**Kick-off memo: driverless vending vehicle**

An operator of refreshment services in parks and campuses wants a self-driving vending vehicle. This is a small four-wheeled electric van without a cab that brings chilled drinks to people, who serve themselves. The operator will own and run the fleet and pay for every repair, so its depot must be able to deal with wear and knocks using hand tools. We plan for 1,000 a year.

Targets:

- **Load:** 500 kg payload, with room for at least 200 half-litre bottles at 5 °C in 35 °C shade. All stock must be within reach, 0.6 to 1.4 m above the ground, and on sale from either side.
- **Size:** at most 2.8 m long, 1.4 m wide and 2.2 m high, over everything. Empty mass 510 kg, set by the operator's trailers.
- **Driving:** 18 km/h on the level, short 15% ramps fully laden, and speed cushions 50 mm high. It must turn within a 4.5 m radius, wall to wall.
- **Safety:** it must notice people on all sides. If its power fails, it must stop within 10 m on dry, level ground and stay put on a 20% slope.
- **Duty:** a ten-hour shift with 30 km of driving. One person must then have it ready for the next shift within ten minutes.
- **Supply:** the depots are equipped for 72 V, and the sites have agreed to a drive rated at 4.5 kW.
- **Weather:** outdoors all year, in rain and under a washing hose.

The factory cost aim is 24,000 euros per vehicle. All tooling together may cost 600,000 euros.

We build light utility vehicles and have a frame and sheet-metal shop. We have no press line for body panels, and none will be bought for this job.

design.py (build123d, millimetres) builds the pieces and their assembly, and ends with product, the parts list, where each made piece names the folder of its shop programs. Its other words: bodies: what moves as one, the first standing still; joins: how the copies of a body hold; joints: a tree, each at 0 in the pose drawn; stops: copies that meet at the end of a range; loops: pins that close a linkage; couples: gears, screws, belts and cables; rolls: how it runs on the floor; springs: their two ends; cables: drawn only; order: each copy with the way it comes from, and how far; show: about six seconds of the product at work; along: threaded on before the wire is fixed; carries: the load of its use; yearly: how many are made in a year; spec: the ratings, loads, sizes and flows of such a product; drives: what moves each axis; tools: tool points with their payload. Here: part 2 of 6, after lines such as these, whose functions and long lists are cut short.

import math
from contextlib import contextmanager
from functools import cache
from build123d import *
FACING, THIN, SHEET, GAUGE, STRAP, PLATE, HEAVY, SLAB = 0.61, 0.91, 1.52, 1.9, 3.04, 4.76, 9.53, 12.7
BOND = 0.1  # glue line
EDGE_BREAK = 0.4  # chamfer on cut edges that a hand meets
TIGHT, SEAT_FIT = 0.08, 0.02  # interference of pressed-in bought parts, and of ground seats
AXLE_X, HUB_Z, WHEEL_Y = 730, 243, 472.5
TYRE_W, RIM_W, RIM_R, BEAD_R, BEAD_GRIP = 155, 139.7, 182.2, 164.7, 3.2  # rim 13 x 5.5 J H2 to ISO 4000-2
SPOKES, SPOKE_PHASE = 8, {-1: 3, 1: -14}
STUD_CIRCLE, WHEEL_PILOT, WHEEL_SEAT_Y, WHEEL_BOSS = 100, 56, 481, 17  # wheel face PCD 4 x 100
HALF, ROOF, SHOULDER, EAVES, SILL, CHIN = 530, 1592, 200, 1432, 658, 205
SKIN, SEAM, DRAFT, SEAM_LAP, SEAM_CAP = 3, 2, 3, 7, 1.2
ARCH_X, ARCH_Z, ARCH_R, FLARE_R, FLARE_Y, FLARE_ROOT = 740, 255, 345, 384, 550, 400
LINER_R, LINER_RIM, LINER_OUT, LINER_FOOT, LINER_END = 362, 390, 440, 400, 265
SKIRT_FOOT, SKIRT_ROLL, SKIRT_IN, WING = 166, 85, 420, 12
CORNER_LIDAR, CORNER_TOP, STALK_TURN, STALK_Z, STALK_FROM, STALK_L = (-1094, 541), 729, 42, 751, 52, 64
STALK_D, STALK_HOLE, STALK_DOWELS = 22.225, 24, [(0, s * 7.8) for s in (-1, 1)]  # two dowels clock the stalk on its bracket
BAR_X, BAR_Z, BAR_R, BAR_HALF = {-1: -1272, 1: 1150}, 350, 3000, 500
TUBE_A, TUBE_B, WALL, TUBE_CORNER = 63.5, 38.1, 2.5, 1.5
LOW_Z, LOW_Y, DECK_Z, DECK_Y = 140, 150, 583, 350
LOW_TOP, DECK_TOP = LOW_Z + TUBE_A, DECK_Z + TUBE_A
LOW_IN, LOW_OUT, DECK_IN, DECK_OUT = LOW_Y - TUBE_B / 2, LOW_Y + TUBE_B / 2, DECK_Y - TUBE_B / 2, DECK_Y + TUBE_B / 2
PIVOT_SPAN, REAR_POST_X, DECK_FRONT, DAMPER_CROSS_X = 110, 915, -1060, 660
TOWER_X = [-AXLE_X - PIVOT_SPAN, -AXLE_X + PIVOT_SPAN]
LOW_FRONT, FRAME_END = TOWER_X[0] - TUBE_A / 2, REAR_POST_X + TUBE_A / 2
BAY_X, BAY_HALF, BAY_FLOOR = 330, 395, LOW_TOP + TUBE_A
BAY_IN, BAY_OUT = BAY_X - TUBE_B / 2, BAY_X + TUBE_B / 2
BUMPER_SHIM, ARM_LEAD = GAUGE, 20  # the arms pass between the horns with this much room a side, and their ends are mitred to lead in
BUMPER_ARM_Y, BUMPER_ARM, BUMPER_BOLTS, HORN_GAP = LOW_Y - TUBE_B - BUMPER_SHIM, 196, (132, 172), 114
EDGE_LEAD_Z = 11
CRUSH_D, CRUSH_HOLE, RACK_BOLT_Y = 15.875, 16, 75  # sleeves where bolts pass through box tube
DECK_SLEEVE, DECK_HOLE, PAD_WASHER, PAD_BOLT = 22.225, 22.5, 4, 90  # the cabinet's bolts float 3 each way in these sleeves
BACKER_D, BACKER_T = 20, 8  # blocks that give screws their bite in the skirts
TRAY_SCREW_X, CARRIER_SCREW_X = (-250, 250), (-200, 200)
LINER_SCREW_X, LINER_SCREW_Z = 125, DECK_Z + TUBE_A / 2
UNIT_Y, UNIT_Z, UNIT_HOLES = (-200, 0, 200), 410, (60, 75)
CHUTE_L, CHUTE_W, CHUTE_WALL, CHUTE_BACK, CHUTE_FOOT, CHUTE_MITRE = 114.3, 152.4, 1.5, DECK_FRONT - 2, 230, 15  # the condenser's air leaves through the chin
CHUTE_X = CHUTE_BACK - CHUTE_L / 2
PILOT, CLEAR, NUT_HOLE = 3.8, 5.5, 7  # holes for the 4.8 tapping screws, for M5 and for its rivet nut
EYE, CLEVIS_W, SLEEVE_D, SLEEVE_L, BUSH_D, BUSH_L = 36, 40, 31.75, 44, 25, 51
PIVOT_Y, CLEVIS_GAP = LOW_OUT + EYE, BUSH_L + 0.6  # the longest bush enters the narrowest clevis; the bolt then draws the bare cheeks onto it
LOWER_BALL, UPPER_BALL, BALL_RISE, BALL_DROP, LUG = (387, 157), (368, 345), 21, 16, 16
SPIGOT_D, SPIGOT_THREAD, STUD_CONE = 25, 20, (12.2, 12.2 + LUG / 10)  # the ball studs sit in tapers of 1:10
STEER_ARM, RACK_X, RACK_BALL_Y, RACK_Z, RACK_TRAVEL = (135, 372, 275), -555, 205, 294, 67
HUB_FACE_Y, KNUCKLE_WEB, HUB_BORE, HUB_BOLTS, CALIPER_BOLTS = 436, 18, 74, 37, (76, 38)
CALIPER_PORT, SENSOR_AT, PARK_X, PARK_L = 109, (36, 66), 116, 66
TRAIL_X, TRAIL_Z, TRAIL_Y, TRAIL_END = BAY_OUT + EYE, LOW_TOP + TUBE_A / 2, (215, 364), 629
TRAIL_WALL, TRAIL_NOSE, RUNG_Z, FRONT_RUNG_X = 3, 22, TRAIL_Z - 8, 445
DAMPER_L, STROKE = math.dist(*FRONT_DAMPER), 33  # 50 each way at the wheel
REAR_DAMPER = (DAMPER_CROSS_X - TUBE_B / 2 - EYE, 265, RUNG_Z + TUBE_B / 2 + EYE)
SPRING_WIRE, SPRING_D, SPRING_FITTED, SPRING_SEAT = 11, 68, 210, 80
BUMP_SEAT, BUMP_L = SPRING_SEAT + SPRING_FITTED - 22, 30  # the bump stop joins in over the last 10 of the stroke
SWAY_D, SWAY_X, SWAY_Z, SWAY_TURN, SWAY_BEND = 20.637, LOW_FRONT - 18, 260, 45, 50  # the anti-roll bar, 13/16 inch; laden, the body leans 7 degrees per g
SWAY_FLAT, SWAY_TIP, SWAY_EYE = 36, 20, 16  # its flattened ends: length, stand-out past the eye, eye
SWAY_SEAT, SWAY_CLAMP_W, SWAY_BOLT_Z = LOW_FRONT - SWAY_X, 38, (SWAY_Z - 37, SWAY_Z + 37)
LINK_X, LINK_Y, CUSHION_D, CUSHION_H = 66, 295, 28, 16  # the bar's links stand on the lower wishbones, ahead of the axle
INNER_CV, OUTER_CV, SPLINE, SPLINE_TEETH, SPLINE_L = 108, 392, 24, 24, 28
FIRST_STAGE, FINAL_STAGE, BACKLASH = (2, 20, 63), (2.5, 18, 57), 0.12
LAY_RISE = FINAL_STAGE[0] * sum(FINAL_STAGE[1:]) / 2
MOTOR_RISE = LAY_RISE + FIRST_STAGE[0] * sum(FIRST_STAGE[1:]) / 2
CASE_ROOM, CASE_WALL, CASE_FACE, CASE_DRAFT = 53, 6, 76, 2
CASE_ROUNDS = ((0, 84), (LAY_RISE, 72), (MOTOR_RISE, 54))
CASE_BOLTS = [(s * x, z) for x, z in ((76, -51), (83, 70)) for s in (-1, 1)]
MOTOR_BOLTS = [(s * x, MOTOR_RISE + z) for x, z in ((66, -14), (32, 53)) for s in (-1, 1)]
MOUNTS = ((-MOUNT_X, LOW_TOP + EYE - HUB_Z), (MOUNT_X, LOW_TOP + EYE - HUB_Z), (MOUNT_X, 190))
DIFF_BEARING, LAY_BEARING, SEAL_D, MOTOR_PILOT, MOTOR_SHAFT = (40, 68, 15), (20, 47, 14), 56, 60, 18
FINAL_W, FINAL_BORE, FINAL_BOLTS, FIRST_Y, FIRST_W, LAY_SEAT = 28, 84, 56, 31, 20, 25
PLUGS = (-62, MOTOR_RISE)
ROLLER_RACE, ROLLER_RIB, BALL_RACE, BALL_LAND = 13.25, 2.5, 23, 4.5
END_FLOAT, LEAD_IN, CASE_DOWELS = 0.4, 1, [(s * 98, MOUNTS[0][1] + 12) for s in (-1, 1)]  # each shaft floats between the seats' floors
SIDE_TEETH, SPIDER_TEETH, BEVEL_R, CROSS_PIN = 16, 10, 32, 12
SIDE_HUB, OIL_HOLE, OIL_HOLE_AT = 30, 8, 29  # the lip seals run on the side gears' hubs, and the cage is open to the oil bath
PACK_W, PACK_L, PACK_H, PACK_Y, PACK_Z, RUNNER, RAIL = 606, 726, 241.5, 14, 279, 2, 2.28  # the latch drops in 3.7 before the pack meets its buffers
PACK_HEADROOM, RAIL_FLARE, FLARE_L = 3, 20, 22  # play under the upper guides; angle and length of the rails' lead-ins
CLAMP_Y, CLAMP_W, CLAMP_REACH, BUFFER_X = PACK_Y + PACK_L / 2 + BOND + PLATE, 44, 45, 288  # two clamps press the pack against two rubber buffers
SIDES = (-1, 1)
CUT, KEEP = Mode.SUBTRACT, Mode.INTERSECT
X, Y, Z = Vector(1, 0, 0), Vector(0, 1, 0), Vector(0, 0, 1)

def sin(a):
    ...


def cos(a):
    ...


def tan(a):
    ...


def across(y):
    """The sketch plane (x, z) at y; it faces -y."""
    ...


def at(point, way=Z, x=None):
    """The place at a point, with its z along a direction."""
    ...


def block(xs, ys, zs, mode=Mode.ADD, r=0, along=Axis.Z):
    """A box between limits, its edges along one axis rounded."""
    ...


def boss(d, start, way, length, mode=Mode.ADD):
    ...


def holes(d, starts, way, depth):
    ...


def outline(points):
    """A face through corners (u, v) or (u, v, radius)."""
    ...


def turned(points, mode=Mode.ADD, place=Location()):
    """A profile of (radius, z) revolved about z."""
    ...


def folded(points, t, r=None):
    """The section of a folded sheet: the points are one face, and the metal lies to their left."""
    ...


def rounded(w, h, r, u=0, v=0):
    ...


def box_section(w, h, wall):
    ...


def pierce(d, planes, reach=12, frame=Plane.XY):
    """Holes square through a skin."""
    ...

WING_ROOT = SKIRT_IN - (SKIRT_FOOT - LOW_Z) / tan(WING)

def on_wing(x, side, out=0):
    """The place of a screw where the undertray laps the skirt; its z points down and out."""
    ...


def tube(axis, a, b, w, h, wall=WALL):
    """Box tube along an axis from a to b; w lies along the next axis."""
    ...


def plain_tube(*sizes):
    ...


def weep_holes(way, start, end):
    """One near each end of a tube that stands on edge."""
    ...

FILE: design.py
def horn(end, root):
    span = sorted((root, BAR_X[end] - end * HORN_GAP))
    with BuildPart() as part:
        tube("X", *span, TUBE_B, TUBE_A)
        weep_holes(X, *span)
        holes(CRUSH_HOLE, [(BAR_X[end] - end * x, -TUBE_B / 2, 0) for x in BUMPER_BOLTS], Y, TUBE_B)
    return part.part


def make_front_horn():
    return horn(-1, LOW_FRONT)


def make_rear_horn():
    return horn(1, FRAME_END)


def make_clevis():
    """Its base lies on z = 0, and its bolt along x."""
    half = CLEVIS_GAP / 2 + PLATE
    with BuildPart() as part:
        extrude(Plane.XZ * folded([(-half, EYE + 19), (-half, 0), (half, 0), (half, EYE + 19)], PLATE), CLEVIS_W / 2, both=True)
        fillet(part.edges().filter_by(Axis.X).group_by(Axis.Z)[-1], 16)
        holes(12.3, [(-half, 0, EYE)], X, 2 * half)
    return part.part


def tall_clevis(rise):
    """Its base is as tall as the tube, so that the welds lie on the tube's top and bottom walls; the bolt is rise above their middle."""
    half, foot, knee = CLEVIS_GAP / 2 + PLATE, TUBE_A / 2, 3 * PLATE
    side = lambda s: [(s * foot - rise, 0), (s * foot - rise, knee), (s * (CLEVIS_W / 2 - 2), EYE + 19, 16)]
    with BuildPart() as part:
        extrude(across(-rise) * folded([(-half, EYE + 19), (-half, 0), (half, 0), (half, EYE + 19)], PLATE, 1.5 * PLATE), foot, both=True)
        extrude(Plane.YZ * outline(side(1) + side(-1)[::-1]), half, both=True, mode=KEEP)
        holes(12.3, [(-half, 0, EYE)], X, 2 * half)
    return part.part


def make_arm_clevis():
    return tall_clevis(0)


def make_damper_clevis():
    return tall_clevis(REAR_DAMPER[2] + DAMPER_L - DECK_Z - TUBE_A / 2)


def make_tube_cap():
    """It leaves half the wall's end for a corner weld all round."""
    return flat(rounded(TUBE_A - WALL, TUBE_B - WALL, WALL), SHEET)


def corners(a, b, u=0, v=0):
    return [(u + i * a, v + k * b) for i in SIDES for k in SIDES]


def flat(face, t, *drills):
    """A flat blank with holes; each drill is (d, centres)."""
    with BuildPart() as part:
        with BuildSketch():
            add(face)
            for d, centres in drills:
                with Locations(*centres):
                    Circle(d / 2, mode=CUT)
        extrude(amount=t)
    return part.part


BULKHEAD_WAYS = [(y, 552) for y in (-100, 100)]


def make_bulkhead():
    """Drawn flat, as (y, z)."""
    screws = [p for y in UNIT_Y for p in corners(*UNIT_HOLES, y, UNIT_Z)]
    face = rounded(2 * DECK_Y, DECK_Z - BAY_FLOOR - 4, 6, 0, (DECK_Z + BAY_FLOOR) / 2)
    windows = [rounded(90, 150, 20, y, UNIT_Z) for y in UNIT_Y]  # the boxes cover them
    return flat(face - [rounded(130, 26, 12, *p) for p in BULKHEAD_WAYS] - windows, GAUGE, (CLEAR, screws))


def make_edge_grommet():
    with BuildPart() as part:
        extrude(Pos(0, 0, -2) * rounded(138, 34, 16), GAUGE + 4)
        extrude(rounded(140, 40, 12) - rounded(130, 26, 12), GAUGE, Z, mode=CUT)
        extrude(rounded(126, 22, 10), 10, both=True, mode=CUT)
    return part.part


def rail(shelf, wall, flared):
    """An angle whose heel lies on the y axis; it opens toward -x and +z. Past the posts, the legs that are listed flare out at both ends."""
    knee = DECK_OUT + 3
    tip = (knee + FLARE_L * cos(RAIL_FLARE), -FLARE_L * sin(RAIL_FLARE))
    ramp = folded([(-tip[0], tip[1]), (-knee, 0), (knee, 0), tip], RAIL)
    legs = {"shelf": (Plane.YZ, -X, shelf), "wall": (Plane((0, 0, 0), x_dir=Y, z_dir=Z), Z, wall)}
    with BuildPart() as part:
        extrude(Plane.XZ * folded([(-shelf, 0), (0, 0), (0, wall)], RAIL), DECK_OUT - 8, both=True)
        for plane, way, width in map(legs.get, flared):
            extrude(Pos(way * 3 * RAIL) * (plane * ramp), width - 3 * RAIL, way)
    return part.part


def make_battery_rail():
    return rail(48, 44, ["shelf"])


def make_battery_guide():
    """Over the lid, which is the pack's widest part."""
    return rail(28, 28, ["shelf", "wall"])


def make_plug_plate():
    """The battery's end stop, drawn flat as (x, z)."""
    return flat(rounded(2 * BAY_X, 130, 6) - rounded(92, 52, 6), STRAP, (CLEAR, corners(58, 26)), (9, [(s * BUFFER_X, 0) for s in SIDES]))


HORN_UNITS = {"Brake actuator": Pos(-950, 0), **{name: Pos(-1050, s * 152) * Rot(0, 0, 90) for s, name in zip(SIDES, ("Backup battery", "Supply box"))}}
HORN_TRAY_Z = BAR_Z + TUBE_A / 2
CHUTE_SCREWS = [(CHUTE_BACK, s * 28, HORN_TRAY_Z - 14) for s in SIDES]
COOLER_X, COOLER_Z = -935, DECK_Z + TUBE_B + GAUGE
COIL_Y, COIL_W, COIL_TOP, DUCT_SCREW_X = 52, 260, 240, -55
DUCT_SCREWS = [(DUCT_SCREW_X, COIL_Y + s * 70, COIL_TOP) for s in SIDES]


def make_long_crush_tube():
    return ring(CRUSH_D - 2 * WALL, CRUSH_D, TUBE_A)


def make_short_crush_tube():
    return ring(CRUSH_D - 2 * WALL, CRUSH_D, TUBE_B)


def make_deck_sleeve():
    return ring(DECK_SLEEVE - 6, DECK_SLEEVE, TUBE_A)


def make_pad_bolt():
    """Its captive washer bears at z = 0."""
    with BuildPart() as part:
        add(Pos(0, 0, PAD_WASHER) * make_bolt(10, PAD_BOLT))
        boss(30, (0, 0, 0), Z, PAD_WASHER)
    return part.part


def make_screw_block():
    return ring(PILOT, BACKER_D, BACKER_T)


def make_horn_tray():
    """Backup battery and supply box stand on wings beside the air chute, which is screwed to the lip."""
    front, back, knee, edge, wing, inner = -1145, -882, -955, CHUTE_BACK + 2.5 * GAUGE, 205, 98
    half = [(edge, inner), (front, inner), (front, wing), (knee, wing), (knee, LOW_Y), (back, LOW_Y)]
    face = outline([(x, y, 6) for x, y in half] + [(x, -y, 6) for x, y in half[::-1]])
    with BuildPart() as part:
        extrude(face, GAUGE)
        extrude(Plane.XZ * folded([(edge + 10, GAUGE), (CHUTE_BACK, GAUGE), (CHUTE_BACK, -24)], GAUGE), 42, both=True)
        holes(CLEAR, [(place * Pos(p)).position for place in HORN_UNITS.values() for p in corners(35, 70)], Z, GAUGE)
        holes(CLEAR, [(x, y, z - HORN_TRAY_Z) for x, y, z in CHUTE_SCREWS], X, GAUGE)
    return part.part


def make_cooler_tray():
    """Its apron is the air duct's floor, and holds the chute's top."""
    face = rounded(205, 470, 6, -942) + rounded(160, COIL_W + 18, 6, CHUTE_X + 13, COIL_Y)
    ways = [rounded(50, 300, 12, COOLER_X), rounded(CHUTE_L + 1, CHUTE_W + 1, 2, CHUTE_X)]
    return flat(face - ways, GAUGE, (CLEAR, corners(40, 180, COOLER_X)))


def make_lidar_bracket():
    """Its upright's face lies on x = 0, and its foot on the deck rail."""
    high = STALK_Z - DECK_TOP
    with BuildPart() as part:
        extrude(Plane.XZ * folded([(0, high + 18), (0, 0), (185, 0)], HEAVY, 15), 16, both=True)
        holes(8, [(0, 0, high)], X, HEAVY)
        holes(3.1, [(0, y, high) for _, y in STALK_DOWELS], X, HEAVY)
    return part.part


def bar_path(out=0, half=BAR_HALF):
    """The bumper bar's line, bulging toward -x."""
    a = math.degrees(math.asin(half / BAR_R))
    return Edge.make_three_point_arc(*[(BAR_R - (BAR_R + out) * cos(k * a), (BAR_R + out) * sin(k * a)) for k in (-1, 0, 1)])


def along_bar(section):
    a, axis = math.degrees(math.asin(BAR_HALF / BAR_R)), Axis((BAR_R, 0, 0), Z)
    revolve((Plane.XZ * section).rotate(axis, -a), axis, 2 * a)


def make_bumper_bar():
    with BuildPart() as part:
        along_bar(box_section(TUBE_B, 50.8, 2))
        holes(8, [(-TUBE_B, BUMPER_ARM_Y, EDGE_LEAD_Z)], X, 2 * TUBE_B)
    return part.part


def make_safety_edge():
    with BuildPart() as part:
        x = -TUBE_B / 2 - BOND
        along_bar(outline([(x, -24), (x, 24), (x - 20, 24, 16), (x - 20, -24, 16)]))
    return part.part


def make_bar_cap():
    """A rubber end cap; its plug points to -z."""
    with BuildPart() as part:
        extrude(rounded(TUBE_B + 20, 50.8, 16, -10), 34)
        fillet(part.edges().group_by(Axis.Z)[-1], 15)
        extrude(rounded(TUBE_B - 3, 48, 2), -12)
    return part.part


def make_bumper_arm():
    """Along +x from the bar, whose back it meets with a slight mitre; the horn lies toward +y."""
    with BuildPart() as part:
        tube("X", 0, BUMPER_ARM + TUBE_B, TUBE_B, TUBE_B, 2)
        split(bisect_by=Plane((ARM_ROOT, 0, 0), z_dir=(1, -tan(ARM_MITRE), 0)))
        split(bisect_by=Plane((BUMPER_ARM, 0, 0), z_dir=(-1, -tan(ARM_LEAD), 0)))
        holes(CRUSH_HOLE, [(x, -TUBE_B / 2, 0) for x in BUMPER_BOLTS], Y, TUBE_B)
    return part.part


def make_bumper_shim():
    """Slid between arm and horn once the bumper is in; the fitter takes the gauge that fills the gap."""
    pitch = BUMPER_BOLTS[1] - BUMPER_BOLTS[0]
    return flat(rounded(pitch + 30, TUBE_B, 4), BUMPER_SHIM, (12, [(s * pitch / 2, 0) for s in SIDES]))


ARM_MITRE = math.degrees(math.asin(BUMPER_ARM_Y / (BAR_R - TUBE_B / 2)))
ARM_ROOT = BAR_R - (BAR_R - TUBE_B / 2) * cos(ARM_MITRE) + 0.1


@cache
def liner_form(t):
    """The wheel arch liner about its axis z, with its flange on z = 0; t under its outer face."""
    deep = LINER_OUT - DECK_OUT
    with BuildPart() as part:
        r = lambda z: LINER_R + SKIN - t - z * tan(DRAFT)
        turned([(0, -20 - t), (LINER_RIM + 40 + t, -20 - t), (LINER_RIM + 40 + t, SKIN - t), (r(SKIN - t), SKIN - t, 4 + t), (r(deep - t), deep - t, 8 - t), (0, deep - t)])
    return part.part


def liner_line(hand):
    """It ends short on the side of the nose or tail, and runs down beside the battery bay."""
    with BuildSketch() as sketch:
        Circle(LINER_RIM)
        Circle(ARCH_R + 2, mode=CUT)
        low, high = LINER_FOOT - ARCH_Z, DECK_TOP - 2 - ARCH_Z
        add(outline([(-500 * hand, low), (LINER_END * hand, low), (LINER_END * hand, high), (-500 * hand, high)]), mode=KEEP)
    return sketch.face()


def liner_screws():
    return [(s * LINER_SCREW_X, LINER_SCREW_Z - ARCH_Z, SKIN) for s in SIDES]


def arch_liner(hand):
    with BuildPart() as part:
        extrude(liner_line(hand), 200, Z)
        add(liner_form(0), mode=KEEP)
        add(liner_form(SKIN), mode=CUT)
        holes(CLEAR, liner_screws(), -Z, SKIN)
    return part.part


def make_left_hand_liner():
    return arch_liner(-1)


def make_right_hand_liner():
    return arch_liner(1)


@cache
def undertray_form(t):
    """What lies above the undertray; t = 0 is its lower face."""
    drop, edge = SKIN - t, SKIRT_IN + 120
    root = WING_ROOT + drop * tan(WING / 2)
    with BuildPart() as part:
        half = [(root, LOW_Z - drop, 40 + drop), (edge, LOW_Z - drop + (edge - root) * tan(WING))]
        extrude(Plane.YZ * outline([(-y, *rest) for y, *rest in half[::-1]] + half), BAY_X + 60, both=True)
    return part.part


def undertray_line():
    return rounded(2 * BAY_X, 2 * (SKIRT_IN + 34), 20)


def undertray_screws():
    return [Plane((x, s * LOW_Y, LOW_Z - SKIN), z_dir=-Z) for x in TRAY_SCREW_X for s in SIDES] + [on_wing(x, s, SKIN) for x in TRAY_SCREW_X for s in SIDES]


def make_undertray():
    with BuildPart() as part:
        extrude(undertray_line(), 300)
        add(undertray_form(0), mode=KEEP)
        add(undertray_form(SKIN), mode=CUT)
        pierce(CLEAR, undertray_screws(), 5)
    return part.part


def make_skirt_carrier():
    with BuildPart() as part:
        y, z = HALF - SKIN - BOND, DECK_Z - GAUGE
        extrude(Plane.YZ * folded([(DECK_IN, z), (y, z), (y, z + 60)], GAUGE), BAY_IN - 10, both=True)
        holes(CLEAR, [(x, DECK_Y, z) for x in CARRIER_SCREW_X], Z, GAUGE)
        block((-21, 21), (DECK_IN - 20, DECK_Y + 21), (z, DECK_Z), CUT, 10)
    return part.part


# ---------------------------------------------------------------- suspension, steering and brakes


def make_sleeve():
    with BuildPart() as part:
        Cylinder(SLEEVE_D / 2, SLEEVE_L)
        Hole(BUSH_D / 2)
        chamfer(part.edges().filter_by(GeomType.CIRCLE).sort_by(SortBy.RADIUS)[:2], 0.8)
    return part.part


def make_bush():
    """A rubber-metal bush."""
    with BuildPart() as part:
        Cylinder((BUSH_D + TIGHT) / 2, SLEEVE_L)
        Cylinder(9.5, BUSH_L)
        Hole(6.05)
    return part.part


def wishbone(ball_y, nose, shoulder, throat, *drills):
    """Drawn flat about the axle, as (x, y), for the right side; nose is the half width and the corner radius of its tip."""
    root, outer, inner, tip = PIVOT_Y + SLEEVE_D / 2, PIVOT_SPAN + 17, PIVOT_SPAN - 17, 21
    side = [(outer, root), (outer, shoulder, 20), (nose[0], ball_y + tip, nose[1])]
    fork = [(*throat[-1], 20), *[(*p, 30) for p in throat[-2::-1]], (inner, root + 15, 10), (inner, root)]
    half = fork + side
    return flat(outline(half + [(-x, *rest) for x, *rest in half[::-1]]), HEAVY, (SPIGOT_D, [(0, ball_y)]), *drills)


def make_lower_wishbone():
    """Its tip is round about the ball, so that the knuckle swings past it at full droop and lock"""
    return wishbone(LOWER_BALL[0], (10, 20), 272, [(30, 246)], (SWAY_EYE, [(s * LINK_X, LINK_Y) for s in SIDES]))


def make_upper_wishbone():
    return wishbone(UPPER_BALL[0], (18, 17), 255, [(56, 290), (28, 342)])


def ball_seat(centre, way):
    """The seat of a 22 mm ball, open toward a direction."""
    add(Pos(centre) * Solid.make_sphere(11.05), mode=CUT)
    turned([(0, 0), (30, 18), (0, 18)], CUT, at(centre, way))


SOCKET_SEAT = BALL_RISE - HEAVY / 2


def make_ball_socket():
    """About the ball's centre; a nut draws its shoulder against the wishbone."""
    spigot, thread, top = SPIGOT_D / 2 - 0.03, SPIGOT_THREAD / 2, SOCKET_SEAT + HEAVY
    with BuildPart() as part:
        turned([(0, -7), (14, -7), (18, -1), (18, SOCKET_SEAT), (spigot, SOCKET_SEAT), (spigot, top - 2.5), (spigot - 0.5, top - 2), (thread, top - 2), (thread, top + 13),
                (thread - 1, top + 14), (0, top + 14)])
        ball_seat((0, 0, 0), -Z)
    return part.part


def flanged_nut(height):
    """M20 x 1.5."""
    with BuildPart() as part:
        hexagon(27, height)
        boss(36, (0, 0, 0), Z, 3)
        holes(20, [(0, 0, 0)], Z, height)
    return part.part


def make_ball_joint_nut():
    return flanged_nut(12)


def make_ball_stud():
    """Its taper ends 2 inside the eye, so that the nut draws it tight."""
    small, large = STUD_CONE[0] / 2 + 0.1, STUD_CONE[1] / 2
    with BuildPart() as part:
        Sphere(11)
        turned([(0, 0), (6, 0), (6, 3 - BALL_DROP), (large, 1.5 - BALL_DROP), (large, -BALL_DROP), (small, 2 - BALL_DROP - LUG), (6, 2 - BALL_DROP - LUG),
                (6, -BALL_DROP - LUG - 16), (0, -BALL_DROP - LUG - 16)])
    return part.part


def make_tie_rod_stud():
    return make_ball_stud()


KNUCKLE_BACK = HUB_FACE_Y - KNUCKLE_WEB
KNUCKLE_EYES = [(0, *LOWER_BALL), (0, *UPPER_BALL), STEER_ARM]
ARM_KNEE = (92, 404)


def hub_holes(way):
    """The hub's and the caliper's screws about the wheel's axis, as (x, z); way is the side of the caliper."""
    return corners(HUB_BOLTS, HUB_BOLTS) + [(way * CALIPER_BOLTS[0], s * CALIPER_BOLTS[1]) for s in SIDES]


def knuckle_casting(stock=0):
    """The right knuckle as cast, about the axle, with stock on the hub's face."""
    low, high = [z - BALL_DROP - k for (_, _, z), k in zip(KNUCKLE_EYES, (LUG, 0))]
    with BuildPart() as part:
        web = [(-20, low), (20, low), (24, HUB_Z - 52, 12), (54, HUB_Z - 52, 12), (54, HUB_Z + 52, 12), (24, HUB_Z + 52, 12), (20, high), (-20, high),
               (-24, HUB_Z + 52, 12), (-91, HUB_Z + 52, 12), (-91, HUB_Z - 52, 12), (-24, HUB_Z - 52, 12)]
        extrude(across(KNUCKLE_BACK) * outline(web), KNUCKLE_WEB + stock, Y)
        for _, y, z in KNUCKLE_EYES[:2]:
            extrude(Pos(0, 0, z - BALL_DROP) * outline([(-19, KNUCKLE_BACK), (-15, y - 15, 14), (15, y - 15, 14), (19, KNUCKLE_BACK)]), LUG, -Z)
        x, y, z = STEER_ARM
        arm = [(46, KNUCKLE_BACK + 1), (58, KNUCKLE_BACK - 4, 10), (ARM_KNEE[0] - 8, ARM_KNEE[1] - 10, 30), (x - 8, y - 8), (x + 8, y + 8),
               (ARM_KNEE[0] + 8, ARM_KNEE[1] + 10, 40), (66, HUB_FACE_Y - 2, 20), (46, HUB_FACE_Y - 2)]
        middle = z - BALL_DROP - LUG / 2
        extrude(Pos(0, 0, middle) * outline(arm), LUG, both=True)
        for s in SIDES:
            taper = [(70, 1.1), (x - 30, 0.5), (x + 30, 0.5), (x + 30, 1.1)]
            extrude(across(HUB_FACE_Y) * outline([(u, middle + s * k * LUG) for u, k in taper]), 100, -Y, mode=CUT)
        boss(30, (x, y, z - BALL_DROP), -Z, LUG)
        holes(HUB_BORE - 2 * stock, [(0, KNUCKLE_BACK, HUB_Z)], Y, 2 * KNUCKLE_WEB)
    return part.part


@cache
def make_right_knuckle():
    with BuildPart() as part:
        add(knuckle_casting())
        holes(11, [(x, KNUCKLE_BACK, HUB_Z + z) for x, z in hub_holes(-1)], Y, KNUCKLE_WEB)
        for x, y, z in KNUCKLE_EYES:
            turned([(0, -LUG), (STUD_CONE[0] / 2, -LUG), (STUD_CONE[1] / 2, 0), (0, 0)], CUT, Pos(x, y, z - BALL_DROP))
    return part.part


def mirrored(piece, plane=Plane.XZ):
    with BuildPart() as part:
        add(piece)
        mirror(about=plane, mode=Mode.REPLACE)
    return part.part


def make_left_knuckle():
    return mirrored(make_right_knuckle())


def make_trailing_tube():
    with BuildPart() as part:
        tube("X", -TRAIL_NOSE, TRAIL_END - TRAIL_X, TUBE_B, TUBE_A, TRAIL_WALL)
        weep_holes(X, -TRAIL_NOSE, TRAIL_END - TRAIL_X)
        holes(32, [(0, -TUBE_B / 2, 0)], Y, TUBE_B)
    return part.part


def make_trailing_rung():
    half = (TRAIL_Y[1] - TRAIL_Y[0] - TUBE_B) / 2
    return plain_tube("Y", -half, half, TUBE_B, TUBE_A, TRAIL_WALL)


@cache
def make_hub_carrier():
    """About the wheel's axis, for the right side; turned over, it serves the left."""
    with BuildPart() as part:
        x = TRAIL_END - AXLE_X
        extrude(folded([(94, HUB_FACE_Y), (x, HUB_FACE_Y), (x, TRAIL_Y[1] - 28)], SLAB, 2 * SLAB), 54, both=True)
        holes(HUB_BORE + 0.5, [(0, HUB_FACE_Y, 0)], -Y, SLAB)
        holes(11, [(x, HUB_FACE_Y, z) for x, z in hub_holes(1)], -Y, SLAB)
    return part.part


def make_hub_housing():
    """The fixed ring of a double-row hub unit, on z = 0 with its speed sensor; z points outward."""
    with BuildPart() as part:
        extrude(rounded(94, 94, 11), 13)
        boss(HUB_BORE - 0.06, (0, 0, -8), Z, 36)
        block((-SENSOR_AT[0] - 6, -SENSOR_AT[0] + 6), (-SENSOR_AT[1] - 5, SENSOR_AT[1] + 5), (1, 12))
        holes(10, corners(HUB_BOLTS, HUB_BOLTS), Z, 13)
        holes(48.1, [(0, 0, -8)], Z, 36)
    return part.part


STUDS = [(STUD_CIRCLE / 2 * cos(a), STUD_CIRCLE / 2 * sin(a)) for a in (22.5, 112.5, 202.5, 292.5)]
DISC_SEAT = WHEEL_SEAT_Y - HUB_FACE_Y - 5


def spline(z, length, mode=Mode.ADD, play=0):
    """The serration of the half shafts' ends, 1 deep."""
    rim = [Vector(SPLINE / 2 - 0.1 + play - k % 2, 0).rotate(Axis.Z, 180 * k / SPLINE_TEETH) for k in range(2 * SPLINE_TEETH)]
    extrude(Pos(0, 0, z) * Face(Wire.make_polygon(rim)), length, Z, mode=mode)


def make_hub_flange():
    with BuildPart() as part:
        turned([(SPLINE / 2, -11), (28, -11), (28, -8.2), (24, -8.2), (24, 28.2), (40, 28.2), (61, 31), (61, DISC_SEAT),
                (WHEEL_PILOT / 2 - 0.05, DISC_SEAT), (WHEEL_PILOT / 2 - 0.05, DISC_SEAT + 12), (24, DISC_SEAT + 12), (24, DISC_SEAT),
                (0, DISC_SEAT), (0, DISC_SEAT - SPLINE_L), (SPLINE / 2, DISC_SEAT - SPLINE_L)])
        spline(DISC_SEAT - SPLINE_L, SPLINE_L, CUT, 0.03)
        for x, y in STUDS:
            boss(12, (x, y, DISC_SEAT), Z, 5 + WHEEL_BOSS + 15)
    return part.part


def make_brake_disc():
    with BuildPart() as part:
        turned([(WHEEL_PILOT / 2, DISC_SEAT), (62, DISC_SEAT), (62, 16), (100, 16), (100, 26), (67, 26), (67, DISC_SEAT + 5), (WHEEL_PILOT / 2, DISC_SEAT + 5)])
        holes(12.5, STUDS, Z, 60)
    return part.part


def caliper(parking):
    """On the +x side of the hub's axis, its lugs on z = 0."""
    with BuildPart() as part:
        revolve((Plane.XZ * outline([(72, 0), (124, 0, 5), (124, 40, 9), (72, 40, 4)])).rotate(Axis.Z, -32), Axis.Z, 64)
        for s in SIDES:
            boss(22, (CALIPER_BOLTS[0], s * CALIPER_BOLTS[1], 0), Z, 14)
        boss(34, (90, 0, 40), Z, 4)
        boss(24 if parking else 12, (CALIPER_PORT, 0, 0), -Z, 14)
        if parking:  # spindle, motor and the gears between them
            boss(40, (PARK_X, 0, -14), -Z, PARK_L - 14)
            boss(32, (PARK_X, 34, -4), -Z, PARK_L - 4)
            block((PARK_X - 20, PARK_X + 20), (-20, 52), (-PARK_L, 16 - PARK_L), r=18)
        turned([(60, 15.7), (102, 15.7), (102, 26.3), (60, 26.3)], CUT)
        holes(10, [(CALIPER_BOLTS[0], s * CALIPER_BOLTS[1]) for s in SIDES], Z, 14)
    return part.part


def make_front_caliper():
    return caliper(False)


def make_rear_caliper():
    return caliper(True)


def damper_eye(z):
    boss(34, (-15, 0, z), X, 30)
    boss(19, (-BUSH_L / 2, 0, z), X, BUSH_L)
    holes(12.1, [(-CLEVIS_GAP / 2, 0, z)], X, CLEVIS_GAP)


PISTON_Z = 150


def make_damper_tube():
    """From the lower eye up along z; the piston stops at each end of its bore."""
    with BuildPart() as part:
        turned([(0, 10), (11, 10), (11, 28), (20, 36), (20, SPRING_SEAT - 8), (35, SPRING_SEAT - 6), (35, SPRING_SEAT), (22.5, SPRING_SEAT), (22.5, SPRING_SEAT + 12), (20, SPRING_SEAT + 20), (20, 215), (7.05, 215),
                (7.05, PISTON_Z + 8 + STROKE), (16, PISTON_Z + 8 + STROKE), (16, PISTON_Z - 8 - STROKE), (0, PISTON_Z - 8 - STROKE)])
        damper_eye(0)
    return part.part


def make_damper_rod():
    top = SPRING_SEAT + SPRING_FITTED
    with BuildPart() as part:
        turned([(0, PISTON_Z - 8), (15.95, PISTON_Z - 8), (15.95, PISTON_Z + 8), (7, PISTON_Z + 8), (7, BUMP_SEAT), (19, BUMP_SEAT), (22.5, top - 12), (22.5, top), (35, top), (35, top + 5),
                (11, top + 12), (11, DAMPER_L - 10), (0, DAMPER_L - 10)])
        damper_eye(DAMPER_L)
    return part.part


def make_bump_stop():
    """It hangs on the rod from z = 0."""
    with BuildPart() as part:
        turned([(7, 0), (7, -BUMP_L), (15, -BUMP_L, 3), (18, -BUMP_L / 2), (18, 0)])
    return part.part


def make_coil_spring():
    with BuildPart() as part:
        boss(SPRING_D, (0, 0, 0), Z, SPRING_FITTED)
        holes(SPRING_D - 2 * SPRING_WIRE, [(0, 0, 0)], Z, SPRING_FITTED)
    return part.part


SWAY_REACH = -AXLE_X - LINK_X - SWAY_X
SWAY_KNEE, SWAY_ARM, SWAY_THICK = LINK_Y - SWAY_REACH / tan(SWAY_TURN), SWAY_REACH / sin(SWAY_TURN) + SWAY_TIP, 0.4 * SWAY_D
LINK_FOOT = LOWER_BALL[1] + BALL_RISE + HEAVY / 2


def make_sway_bar():
    """The anti-roll bar, about its axis y; its arms sweep back toward +x, and end in forged flats."""
    neck = SWAY_ARM - SWAY_FLAT - 1.2 * SWAY_D
    arms = [Plane((0, s * SWAY_KNEE, 0), x_dir=Z, z_dir=(sin(SWAY_TURN), s * cos(SWAY_TURN), 0)) for s in SIDES]
    rod, blade = Face(Wire.make_circle(SWAY_D / 2)), Face.make_rect(SWAY_THICK, 1.96 * SWAY_D)
    with BuildPart() as part:
        with BuildLine() as path:
            FilletPolyline(arms[0].offset(neck).origin, arms[0].origin, arms[1].origin, arms[1].offset(neck).origin, radius=SWAY_BEND)
        sweep(arms[0].offset(neck) * rod, path.line)
        for arm in arms:
            loft([arm.offset(neck) * rod, arm.offset(SWAY_ARM - SWAY_FLAT) * blade])
            extrude(arm.offset(SWAY_ARM - SWAY_FLAT) * blade, SWAY_FLAT)
            holes(SWAY_EYE, [arm.offset(SWAY_ARM - SWAY_TIP).origin - Z * SWAY_D], Z, 2 * SWAY_D)
    return part.part


def sway_arch(out):
    """The bush's outline about the bar, as (x, z); the post's face lies toward +x."""
    r = SWAY_SEAT + out
    return [(SWAY_SEAT, r), (-r, r), (-r, -r), (SWAY_SEAT, -r)]


def make_sway_bush():
    """The upper of two like halves; the clamp squeezes them."""
    foot, *crown, heel = sway_arch(0.3)
    with BuildPart() as part:
        extrude(Plane.XZ * outline([foot, *[(*p, 6) for p in crown], heel]), SWAY_CLAMP_W / 2, both=True)
        holes(SWAY_D, [(0, -SWAY_CLAMP_W / 2, 0)], Y, SWAY_CLAMP_W)
        split(bisect_by=Plane.XY)
    return part.part


def make_sway_clamp():
    tip = SWAY_BOLT_Z[1] - SWAY_Z + 13
    with BuildPart() as part:
        extrude(Plane.XZ * folded([(SWAY_SEAT, -tip), *sway_arch(0)[::-1], (SWAY_SEAT, tip)], PLATE), SWAY_CLAMP_W / 2, both=True)
        holes(11, [(SWAY_SEAT, 0, z - SWAY_Z) for z in SWAY_BOLT_Z], -X, PLATE)
    return part.part


def make_link_cushion():
    """It bears on z = 0, and its spigot centres it in the eye."""
    with BuildPart() as part:
        turned([(5, -3), (SWAY_EYE / 2, -3), (SWAY_EYE / 2, 0), (CUSHION_D / 2, 0, 3), (CUSHION_D / 2, CUSHION_H), (5, CUSHION_H)])
    return part.part


def make_link_spacer():
    return ring(10.5, 16, SWAY_Z - SWAY_THICK / 2 - LINK_FOOT - 2 * CUSHION_H)


RACK_FOOT = TOWER_X[1] + TUBE_A / 2 - RACK_X


def make_rack_housing():
    """About the rack's axis y: pinion tower, worm case, motor, angle sensor and both bellows."""
    with BuildPart() as part:
        boss(44, (0, -112, 0), Y, 224)
        for s in SIDES:
            boss(28, (RACK_FOOT, s * RACK_BOLT_Y, 0), X, 22)
            folds = [(23 + 5 * (k % 2), 108 + 5 * k) for k in range(11)]
            turned([(0, 108), *folds, (0, folds[-1][1])], place=at((0, 0, 0), Y * s))
            holes(43, [(0, s * (RACK_BALL_Y - 26 - RACK_TRAVEL), 0)], Y * s, 60)
            holes(10, [(RACK_FOOT, s * RACK_BOLT_Y, 0)], X, 18)
        boss(46, (18, -40, -24), Z, 84)
        boss(96, (18, -40, 50), Z, 40)
        boss(50, (18, -40, 90), Z, 20)
        boss(40, (52, -70, 70), Y, 80)
        boss(78, (52, 10, 70), Y, 115)
        holes(24.1, [(0, -120, 0)], Y, 240)
    return part.part


def make_rack_bar():
    with BuildPart() as part:
        half = [(12, RACK_BALL_Y - 26), (17, RACK_BALL_Y - 26), (17, RACK_BALL_Y - 18), (5, RACK_BALL_Y - 15), (5, RACK_BALL_Y), (0, RACK_BALL_Y)]
        turned([(r, -z) for r, z in half[::-1]] + half, place=at((0, 0, 0), Y))
        with Locations(*[(0, s * RACK_BALL_Y, 0) for s in SIDES]):
            Sphere(11)
    return part.part


TIE_ROD = Vector(STEER_ARM) - Vector(RACK_X + AXLE_X, RACK_BALL_Y, RACK_Z)


def make_tie_rod():
    """From the inner ball along x, dropping to the outer ball. The inner joint swings 40 degrees every way"""
    tip = Vector(math.hypot(TIE_ROD.X, TIE_ROD.Y), 0, TIE_ROD.Z)
    with BuildPart() as part:
        turned([(0, -4), (13, -4), (14, 0), (14, 12), (6.5, 20), (6.5, 92), (10, 92), (10, tip.length - 8), (0, tip.length - 8)], place=at((0, 0, 0), tip))
        turned([(0, -7), (14, -7), (17, -1), (17, 12), (13, 16), (0, 16)], place=Pos(tip))
        ball_seat((0, 0, 0), -X)
        ball_seat(tip, -Z)
    return part.part


# ---------------------------------------------------------------- wheels

RIM_LIP, RIM_ROLL, RIM_BLEND, SEAT_TAPER, WELL_R, LEDGE_RIM_R, RIM_MOUTH, RIM_WAIST, BOSS_R = 11, 9.5, 6, 5, 147, 162.5, 158, (141, 26), 68
RIM_IN, RIM_OUT = [WHEEL_Y - WHEEL_SEAT_Y + s * (RIM_W / 2 + RIM_LIP) for s in SIDES]

# From the rim's edge inward: the flange and its roll, the tapered bead seat, the safety hump
RIM_SIDE = [(RIM_R, 0), (RIM_R, RIM_LIP - 4.9), (RIM_R - 4.9 * tan(30), RIM_LIP, RIM_ROLL), (BEAD_R, RIM_LIP, RIM_BLEND), (BEAD_R - 15 * tan(SEAT_TAPER), RIM_LIP + 15, RIM_BLEND),
            (BEAD_R, RIM_LIP + 19.5, RIM_BLEND), (BEAD_R, RIM_LIP + 23, RIM_BLEND)]
RIM_BACK = [(159.3, RIM_IN + 4.5, 12), (176, RIM_IN + 4, 3)]  # the inner flange is cored out to an even wall
WELL_SIDE = RIM_OUT - RIM_SIDE[-1][1] - (BEAD_R - WELL_R)
RIM_OUTSIDE = [*[(r, RIM_IN + z, *rest) for r, z, *rest in RIM_SIDE], (LEDGE_RIM_R, RIM_IN + RIM_LIP + 28, RIM_BLEND), (LEDGE_RIM_R, -23, RIM_BLEND),
               (WELL_R, -7, RIM_BLEND), (WELL_R, WELL_SIDE, RIM_BLEND), *[(r, RIM_OUT - z, *rest) for r, z, *rest in RIM_SIDE[::-1]]]
VALVE_HOLE, VALVE_RECESS, VALVE_WALL = 11.3, 16, 3.5  # seat of a TR413 valve, in the well's wall between two spokes
VALVE = Plane(Rot(0, 0, 180 / SPOKES) * at(((BEAD_R + WELL_R) / 2, 0, WELL_SIDE + (BEAD_R - WELL_R) / 2), (-1, 0, 1)))
VALVE_CONE = [(r, VALVE_WALL + (r - VALVE_HOLE / 2) / tan(59)) for r in (0, VALVE_RECESS / 2)]


def wheel_casting(stock=0, pad=0):
    """About the axis z, which points outward from the hub's seat. Stock lies on all that is turned, and a pad on the barrel, from the inner bead seat to the well, feeds the inner flange."""
    side = [(1, -1), (1, 0.3), (0.6, 1), (1, 1), (1, 0), (1, -0.1), (1, 0.3)]
    shifts = [*side, (1, 0.2), (1, 0.4), (1, 0.4), (1, -0.4), *[(dr, -dz) for dr, dz in side[::-1]]]
    outside = [(r + stock * dr, z + stock * dz, *[c - stock * (c < RIM_ROLL) for c in rest]) for (r, z, *rest), (dr, dz) in zip(RIM_OUTSIDE, shifts)]
    barrel = slice(4, -len(RIM_SIDE))
    outside[barrel] = [(r + pad, *rest) for r, *rest in outside[barrel]]
    with BuildPart() as part:
        turned([(BOSS_R - 8, 2), (BOSS_R, 2), RIM_WAIST, (158, 44), (160, RIM_OUT - 5), (BOSS_R - 8, WHEEL_BOSS + 3)])
        blade = Plane.YZ * outline([(-9, 0), (9, 0), (5, RIM_OUT), (-5, RIM_OUT)])
        add(Compound([Solid.extrude(Pos(40, 0, 0) * blade, X * 130).rotate(Axis.Z, 360 / SPOKES * k) for k in range(SPOKES)]), mode=KEEP)
        turned([*outside, (RIM_MOUTH + stock * 0.08, RIM_OUT + stock), (156, 42), RIM_WAIST, (142.5, -11), (157.5, -27), *RIM_BACK, (177.5 + stock * 3 / 8, RIM_IN - stock)])
        turned([(0, -stock), (BOSS_R - 0.2, -stock), (BOSS_R, 2), (BOSS_R - 1, WHEEL_BOSS), (0, WHEEL_BOSS)])
    return part.part


def make_wheel():
    with BuildPart() as part:
        add(wheel_casting())
        inner, *_, outer = part.edges().filter_by(GeomType.CIRCLE).group_by(Axis.Z)
        chamfer([*outer, inner.sort_by(SortBy.RADIUS)[-1]], EDGE_BREAK)
        holes(WHEEL_PILOT, [(0, 0, 0)], Z, WHEEL_BOSS)
        holes(13, STUDS, Z, WHEEL_BOSS)
        turned([*VALVE_CONE, (VALVE_RECESS / 2, 14), (0, 14)], CUT, VALVE.location)
        pierce(VALVE_HOLE, [VALVE], 6)
    return part.part


def make_tyre_valve():
    """It is drawn through from the tyre's side, and its rubber waist seals in the hole."""
    waist = VALVE_HOLE / 2 + 0.5
    with BuildPart() as part:
        turned([(1.5, -4), (9, -4, 2), (9, 0), (waist, 0), (waist, VALVE_WALL + 0.3), (7.2, VALVE_WALL + 1.5), (4, 22), (5, 22), (5, 33, 1.5), (0, 33), (0, 30), (1.5, 30)])
    return part.part


def make_tyre():
    half, middle = TYRE_W / 2, WHEEL_Y - WHEEL_SEAT_Y
    low, high = RIM_IN + RIM_LIP, RIM_OUT - RIM_LIP
    with BuildPart() as part:
        bead = BEAD_R - BEAD_GRIP
        turned([(bead, low, RIM_BLEND), (RIM_R + 1, low), (RIM_R + 4, middle - half, 4), (HUB_Z, middle - half, 30), (HUB_Z, middle + half, 30), (RIM_R + 4, middle + half, 4),
                (RIM_R + 1, high), (bead, high, RIM_BLEND), (bead, high - 12), (HUB_Z - 12, middle + half - 8, 24), (HUB_Z - 12, middle - half + 8, 24), (bead, low + 12)])
    return part.part


def make_wheel_nut():
    with BuildPart() as part:
        hexagon(17, 18)
        boss(25, (0, 0, 0), Z, 3)
        boss(15, (0, 0, 18), Z, 4)
        fillet(part.edges().group_by(Axis.Z)[-1], 3)
        holes(12, [(0, 0, 0)], Z, 17)
    return part.part


def make_hub_cap():
    with BuildPart() as part:
        r = WHEEL_PILOT / 2 + SEAT_FIT
        turned([(r - 2, -8), (r, -8), (r, 0), (r + 4, 0), (r + 3, 10, 3), (0, 12), (0, 10), (r - 2, 8)])
    return part.part


# ---------------------------------------------------------------- drive unit
# Its pieces are drawn with their axes along z, which is the vehicle's y; their x is the vehicle's -x, and their y is up.


def teeth(module, count):
    """An involute wheel, 20 degrees, with a tooth on +x."""
    pitch = module * count / 2
    base, root, tip = pitch * cos(20), pitch - 1.25 * module, pitch + module
    involute = lambda r: math.degrees(math.tan(math.acos(base / r)) - math.acos(base / r))
    half = lambda r: math.degrees((math.pi * module / 2 - BACKLASH) / (2 * pitch)) + involute(pitch) - involute(max(r, base))
    foot, edges = max(base, root), []
    for k in range(count):
        point = lambda r, s, k=k: Vector(r, 0).rotate(Axis.Z, 360 * k / count + s * half(r))
        edges += [Edge.make_three_point_arc(point(foot, s), point(pitch, s), point(tip, s)) for s in SIDES]
        edges += [Edge.make_line(point(root, s), point(foot, s)) for s in SIDES if foot > root]
        edges += [Edge.make_line(point(tip, -1), point(tip, 1)), Edge.make_line(point(root, 1), point(root, -1, k + 1))]
    face = Face(Wire.combine(edges)[0])
    return face if face.normal_at().Z > 0 else -face


KEYWAYS = {MOTOR_SHAFT: (6, 11.8), LAY_SEAT: (8, 15.8)}  # DIN 6885: width, depth from the axis


def keyed_gear(count, bore):
    width, deep = KEYWAYS[bore]
    with BuildPart() as part:
        extrude(teeth(FIRST_STAGE[0], count), FIRST_W)
        holes(bore, [(0, 0, 0)], Z, FIRST_W)
        block((0, deep), (-width / 2, width / 2), (0, FIRST_W), CUT)
    return part.part


def make_motor_pinion():
    return keyed_gear(FIRST_STAGE[1], MOTOR_SHAFT)


def make_lay_wheel():
    return keyed_gear(FIRST_STAGE[2], LAY_SEAT)


FINAL_SCREWS = [(FINAL_BOLTS * cos(60 * k), FINAL_BOLTS * sin(60 * k)) for k in range(6)]


def make_final_wheel():
    with BuildPart() as part:
        extrude(teeth(FINAL_STAGE[0], FINAL_STAGE[2]), FINAL_W)
        holes(FINAL_BORE, [(0, 0, 0)], Z, FINAL_W)
        holes(8, FINAL_SCREWS, Z, FINAL_W)
    return part.part


LAY_END, PINION_R = CASE_ROOM + LAY_BEARING[2] - 1, FINAL_STAGE[0] * (FINAL_STAGE[1] / 2 + 1)
LAY_STEPS = [(LAY_BEARING[0] + 0.01, -LAY_END, -CASE_ROOM), (28, -CASE_ROOM, -1), (2 * PINION_R, -1, FINAL_W + 1), (34, FINAL_W + 1, FIRST_Y),
             (LAY_SEAT + 2 * SEAT_FIT, FIRST_Y, FIRST_Y + FIRST_W), (LAY_BEARING[0] + 0.01, FIRST_Y + FIRST_W, LAY_END)]  # diameter, from, to
KEY_L, KEY_FLOOR = 16, LAY_SEAT / 2 - 4


def key_outline():
    return Plane.YZ.offset(KEY_FLOOR) * Pos(0, FIRST_Y + FIRST_W / 2) * SlotOverall(KEY_L, 8, rotation=90, mode=Mode.PRIVATE)


def make_layshaft():
    seat = key_outline()
    with BuildPart() as part:
        for d, a, b in LAY_STEPS:
            if d == 2 * PINION_R:
                extrude(Pos(0, 0, a) * teeth(*FINAL_STAGE[:2]), b - a)
            else:
                boss(d, (0, 0, a), Z, b - a)
        chamfer(part.edges().group_by(Axis.Z)[0] + part.edges().group_by(Axis.Z)[-1], 0.8)
        extrude(seat, 7, X, mode=CUT)
    return part.part


def make_key():
    seat = key_outline()
    with BuildPart() as part:
        extrude(seat, 7, X)
    return part.part


def ring(bore, outside, width):
    with BuildPart() as part:
        boss(outside, (0, 0, 0), Z, width)
        holes(bore, [(0, 0, 0)], Z, width)
    return part.part


def make_support_ring():
    return ring(20.1, 28, CASE_ROOM - FIRST_Y - FIRST_W)


def make_lay_bearing_inner():
    """Its rib lies at z = 0, toward the gears."""
    bore, _, width = LAY_BEARING
    with BuildPart() as part:
        turned([(bore / 2, 0), (14.8, 0), (14.8, ROLLER_RIB), (ROLLER_RACE, ROLLER_RIB), (ROLLER_RACE, width), (bore / 2, width)])
    return part.part


def outer_ring(bearing, shoulder, race, edge):
    _, outside, width = bearing
    with BuildPart() as part:
        add(ring(2 * shoulder, outside, width))
        add(Pos(0, 0, edge + 0.05) * ring(2 * race + 0.2, outside, width - 2 * edge - 0.1))
    return part.part


def make_lay_bearing_outer():
    return outer_ring(LAY_BEARING, 19.4, ROLLER_RACE, ROLLER_RIB)


def make_diff_bearing_inner():
    bore, _, width = DIFF_BEARING
    with BuildPart() as part:
        add(ring(bore, 49, width))
        add(Pos(0, 0, BALL_LAND) * ring(2 * BALL_RACE, 50, width - 2 * BALL_LAND), mode=CUT)
    return part.part


def make_diff_bearing_outer():
    return outer_ring(DIFF_BEARING, 29.5, BALL_RACE, BALL_LAND)


def make_shaft_seal():
    return ring(SIDE_HUB, SEAL_D + 0.3, 7)


def case_line(out):
    """The outline round the three shafts' wheels, out beyond the case's room."""
    with BuildSketch() as sketch:
        for z, r in CASE_ROUNDS:
            with Locations((0, z)):
                Circle(r + out)
        for (z0, r0), (z1, r1) in zip(CASE_ROUNDS, CASE_ROUNDS[1:]):
            a = math.degrees(math.asin((r0 - r1) / (z1 - z0)))
            add(outline([(s * (r + out) * cos(a), z + (r + out) * sin(a)) for s, z, r in ((1, z0, r0), (1, z1, r1), (-1, z1, r1), (-1, z0, r0))]))
    return sketch.face()


def case_casting(stock=0):
    """The motor's half as cast, from the joint at z = 0 up, with stock on the joint and on the bosses."""
    lean = tan(CASE_DRAFT)
    with BuildPart() as part:
        loft([Pos(0, 0, z) * case_line(CASE_WALL - z * lean) for z in (-stock, CASE_ROOM + CASE_WALL + 1)])
        fillet(part.edges().group_by(Axis.Z)[-1], 8)
        posts = [(*p, 9, CASE_FACE + stock) for p in CASE_BOLTS + MOTOR_BOLTS]
        posts += [(0, z, r, CASE_FACE + stock) for z, r in ((0, 42), (LAY_RISE, 31), (MOTOR_RISE, 38), (PLUGS[0], 13))]
        for x, y, r, top in posts:
            turned([(0, -stock), (r + (top + stock) * lean, -stock), (r, top), (0, top)], place=Pos(x, y, 0))
        for x, y in MOTOR_BOLTS:  # a web fills the corner between each post and the wall
            spoke = Pos(x, y, 0) * Rot(0, 0, math.degrees(math.atan2(y - MOTOR_RISE, x)))
            loft([spoke * Pos(0, 0, z) * rounded(22, 21 - 2 * z * lean, 2, -11) for z in (-stock, CASE_ROOM + CASE_WALL + 1)])
        for x, y in MOUNTS:
            ear = lambda z: Pos(0, 0, z) * rounded(110 - 2 * z * lean, 42 - 2 * z * lean, 20 - z * lean, x - math.copysign(34, x), y).mirror(Plane.YZ)
            loft([ear(-stock), ear(SLEEVE_L / 2)])
        add(case_room(stock), mode=CUT)
    return part.part


def case_room(stock):
    with BuildPart() as part:
        loft([Pos(0, 0, z) * case_line(-z * tan(CASE_DRAFT)) for z in (-stock - 1, CASE_ROOM + 1)])
        fillet(part.edges().group_by(Axis.Z)[-1], 3)
    return part.part


def case_bores(motor):
    """Each bore as (height above the axle, diameter, z of its floor). The bearings' outer rings slide into H7 seats."""
    floor = lambda bearing: CASE_ROOM + bearing[2] + END_FLOAT * (not motor)
    seats = [(0, DIFF_BEARING[1] + SEAT_FIT / 2, floor(DIFF_BEARING)), (0, SEAL_D, CASE_FACE),
             (LAY_RISE, LAY_BEARING[1] + SEAT_FIT / 2, floor(LAY_BEARING)), (LAY_RISE, 39, floor(LAY_BEARING) + 1.5)]
    return seats + [(MOTOR_RISE, MOTOR_PILOT, CASE_FACE)] * motor


def case_mouths(motor):
    """The bores' chamfered mouths, as (diameter, centre): those that open toward the joint, and those that open outward."""
    inner = [(bearing[1] + SEAT_FIT / 2, (0, y, CASE_ROOM + 1)) for y, bearing in ((0, DIFF_BEARING), (LAY_RISE, LAY_BEARING))]
    bushes = [(BUSH_D, (-x, y, 0 if motor else SLEEVE_L / 2)) for x, y in MOUNTS]
    seal = [(SEAL_D, (0, 0, CASE_FACE))]
    return (inner + bushes, seal + [(MOTOR_PILOT, (0, MOTOR_RISE, CASE_FACE))]) if motor else (inner, seal + bushes)


def dowel_hole(d, tight):
    return d - SEAT_FIT if tight else d + 0.03


def case_half(motor):
    with BuildPart() as part:
        add(case_casting())
        for y, d, floor in case_bores(motor):
            holes(d, [(0, y, 0)], Z, floor)
        holes(8.5, CASE_BOLTS + MOTOR_BOLTS, Z, CASE_FACE)
        holes(BUSH_D, [(-x, y) for x, y in MOUNTS], Z, CASE_FACE)
        holes(dowel_hole(6, motor), CASE_DOWELS, Z, SLEEVE_L / 2)
        for mouths, way in zip(case_mouths(motor), (Z, -Z)):
            for d, centre in mouths:
                turned([(0, 0), (d / 2 + LEAD_IN, 0), (d / 2 - 1, LEAD_IN + 1), (0, LEAD_IN + 1)], CUT, at(centre, way))
        if not motor:
            holes(12, [(0, y) for y in PLUGS], Z, CASE_FACE)
    return part.part


def make_gear_case():
    return case_half(True)


def make_gear_cover():
    return mirrored(case_half(False), Plane.XY)


def make_differential_cage():
    with BuildPart() as part:
        journal, bore, end = DIFF_BEARING[0] / 2, SIDE_HUB / 2 + 0.05, CASE_ROOM + DIFF_BEARING[2]
        turned([(bore, -end), (journal - LEAD_IN, -end), (journal, LEAD_IN - end), (journal, -CASE_ROOM), (24, -CASE_ROOM), (24, -50), (46, -44, 12), (46, -9), (66, -9),
                (66, 0), (FINAL_BORE / 2, 0), (FINAL_BORE / 2, FINAL_W), (24, FINAL_W), (24, CASE_ROOM), (journal, CASE_ROOM), (journal, end - LEAD_IN), (journal - LEAD_IN, end),
                (bore, end), (bore, 20.1), (34, 20.1), (34, -20.1), (bore, -20.1)])
        holes(OIL_HOLE, [(0, s * OIL_HOLE_AT, -CASE_ROOM) for s in SIDES], Z, 2 * CASE_ROOM)
        holes(8.5, FINAL_SCREWS, -Z, 9)
        boss(CROSS_PIN, (-36, 0, 0), X, 72)
    return part.part


def bevel(count, mate, toe):
    """A straight bevel wheel, 25 degrees, with its apex at the origin and a tooth toward +x; it starts at z = toe and its back is a sphere."""
    cone, module = math.atan2(count, mate), 2 * BEVEL_R / math.hypot(count, mate)
    pitch = BEVEL_R * math.tan(cone)
    involute = lambda r: math.tan(a := math.acos(min(pitch * cos(25) / r, 1))) - a

    def point(tooth, side, rise):
        half = (math.pi * module / 2 - 2 * BACKLASH) / (2 * pitch) + involute(pitch) - involute(pitch + rise * module)
        return Vector(math.tan(cone + rise * module / BEVEL_R), 0, 1).rotate(Axis.Z, 360 * tooth / count + side * math.degrees(half) / math.cos(cone))

    rim = [point(k, s, rise) for k in range(count) for s in SIDES for rise in (-1, -0.5, 0, 0.4, 0.8)[::-s]]
    return Solid.make_loft([Wire.make_polygon([p * z for p in rim]) for z in (toe, BEVEL_R + 1)], ruled=True) & Solid.make_sphere(BEVEL_R)


def make_spider_gear():
    with BuildPart() as part:
        add(bevel(SPIDER_TEETH, SIDE_TEETH, 17))
        holes(CROSS_PIN + 0.1, [(0, 0, 0)], Z, BEVEL_R)
    return part.part


def make_side_gear():
    with BuildPart() as part:
        add(bevel(SIDE_TEETH, SPIDER_TEETH, 10))
        split(bisect_by=Plane.XY.offset(20), keep=Keep.BOTTOM)
        hub = SIDE_HUB / 2
        turned([(0, 20), (hub, 20), (hub, CASE_FACE), (hub - 0.5, CASE_FACE + 1), (SPLINE / 2, CASE_FACE + 1), (SPLINE / 2, 26 + SPLINE_L), (0, 26 + SPLINE_L)])
        spline(26, SPLINE_L, CUT, 0.03)
    return part.part


MOTOR_L, BRAKE_D, BRAKE_L, BRAKE_DISC = 190, 165, 66, (62, 10, 20)  # the brake's disc: radius, from, to


def make_motor_stator():
    """From its flange at z = 0: ribbed housing, terminal box, and the end shield with the resolver."""
    with BuildPart() as part:
        turned([(12.55, -10), (MOTOR_PILOT / 2 - 0.02, -10), (MOTOR_PILOT / 2 - 0.02, 0), (82, 0), (82, 24), (74, 24), (74, MOTOR_L - 30), (82, MOTOR_L - 30), (82, MOTOR_L),
                (12.55, MOTOR_L), (12.55, 150.2), (45, 150.2), (45, 29.8), (12.55, 29.8)])
        add([Solid.make_box(10, 4, MOTOR_L - 54, Plane((72, -2, 24))).rotate(Axis.Z, a) for a in range(0, 360, 20)])
        block((-30, 30), (-70, -100), (90, 150), r=6, along=Axis.Y)
        holes(8, [(x, y - MOTOR_RISE) for x, y in MOTOR_BOLTS], Z, 21)
    return part.part


def make_motor_brake():
    """On the motor's end shield at z = 0. Its springs clamp the disc whenever its coil is dead; the lever frees it for towing."""
    (r, low, high), rim = BRAKE_DISC, BRAKE_D / 2
    with BuildPart() as part:
        turned([(12.55, 0), (rim, 0), (rim, BRAKE_L, 6), (0, BRAKE_L), (0, high + 0.2), (r + 1, high + 0.2), (r + 1, low - 0.2), (12.55, low - 0.2)])
        boss(10, (5 - rim, 0, BRAKE_L - 20), -X, 60)
        boss(20, (-rim - 40, 0, BRAKE_L - 20), -X, 30)
    return part.part
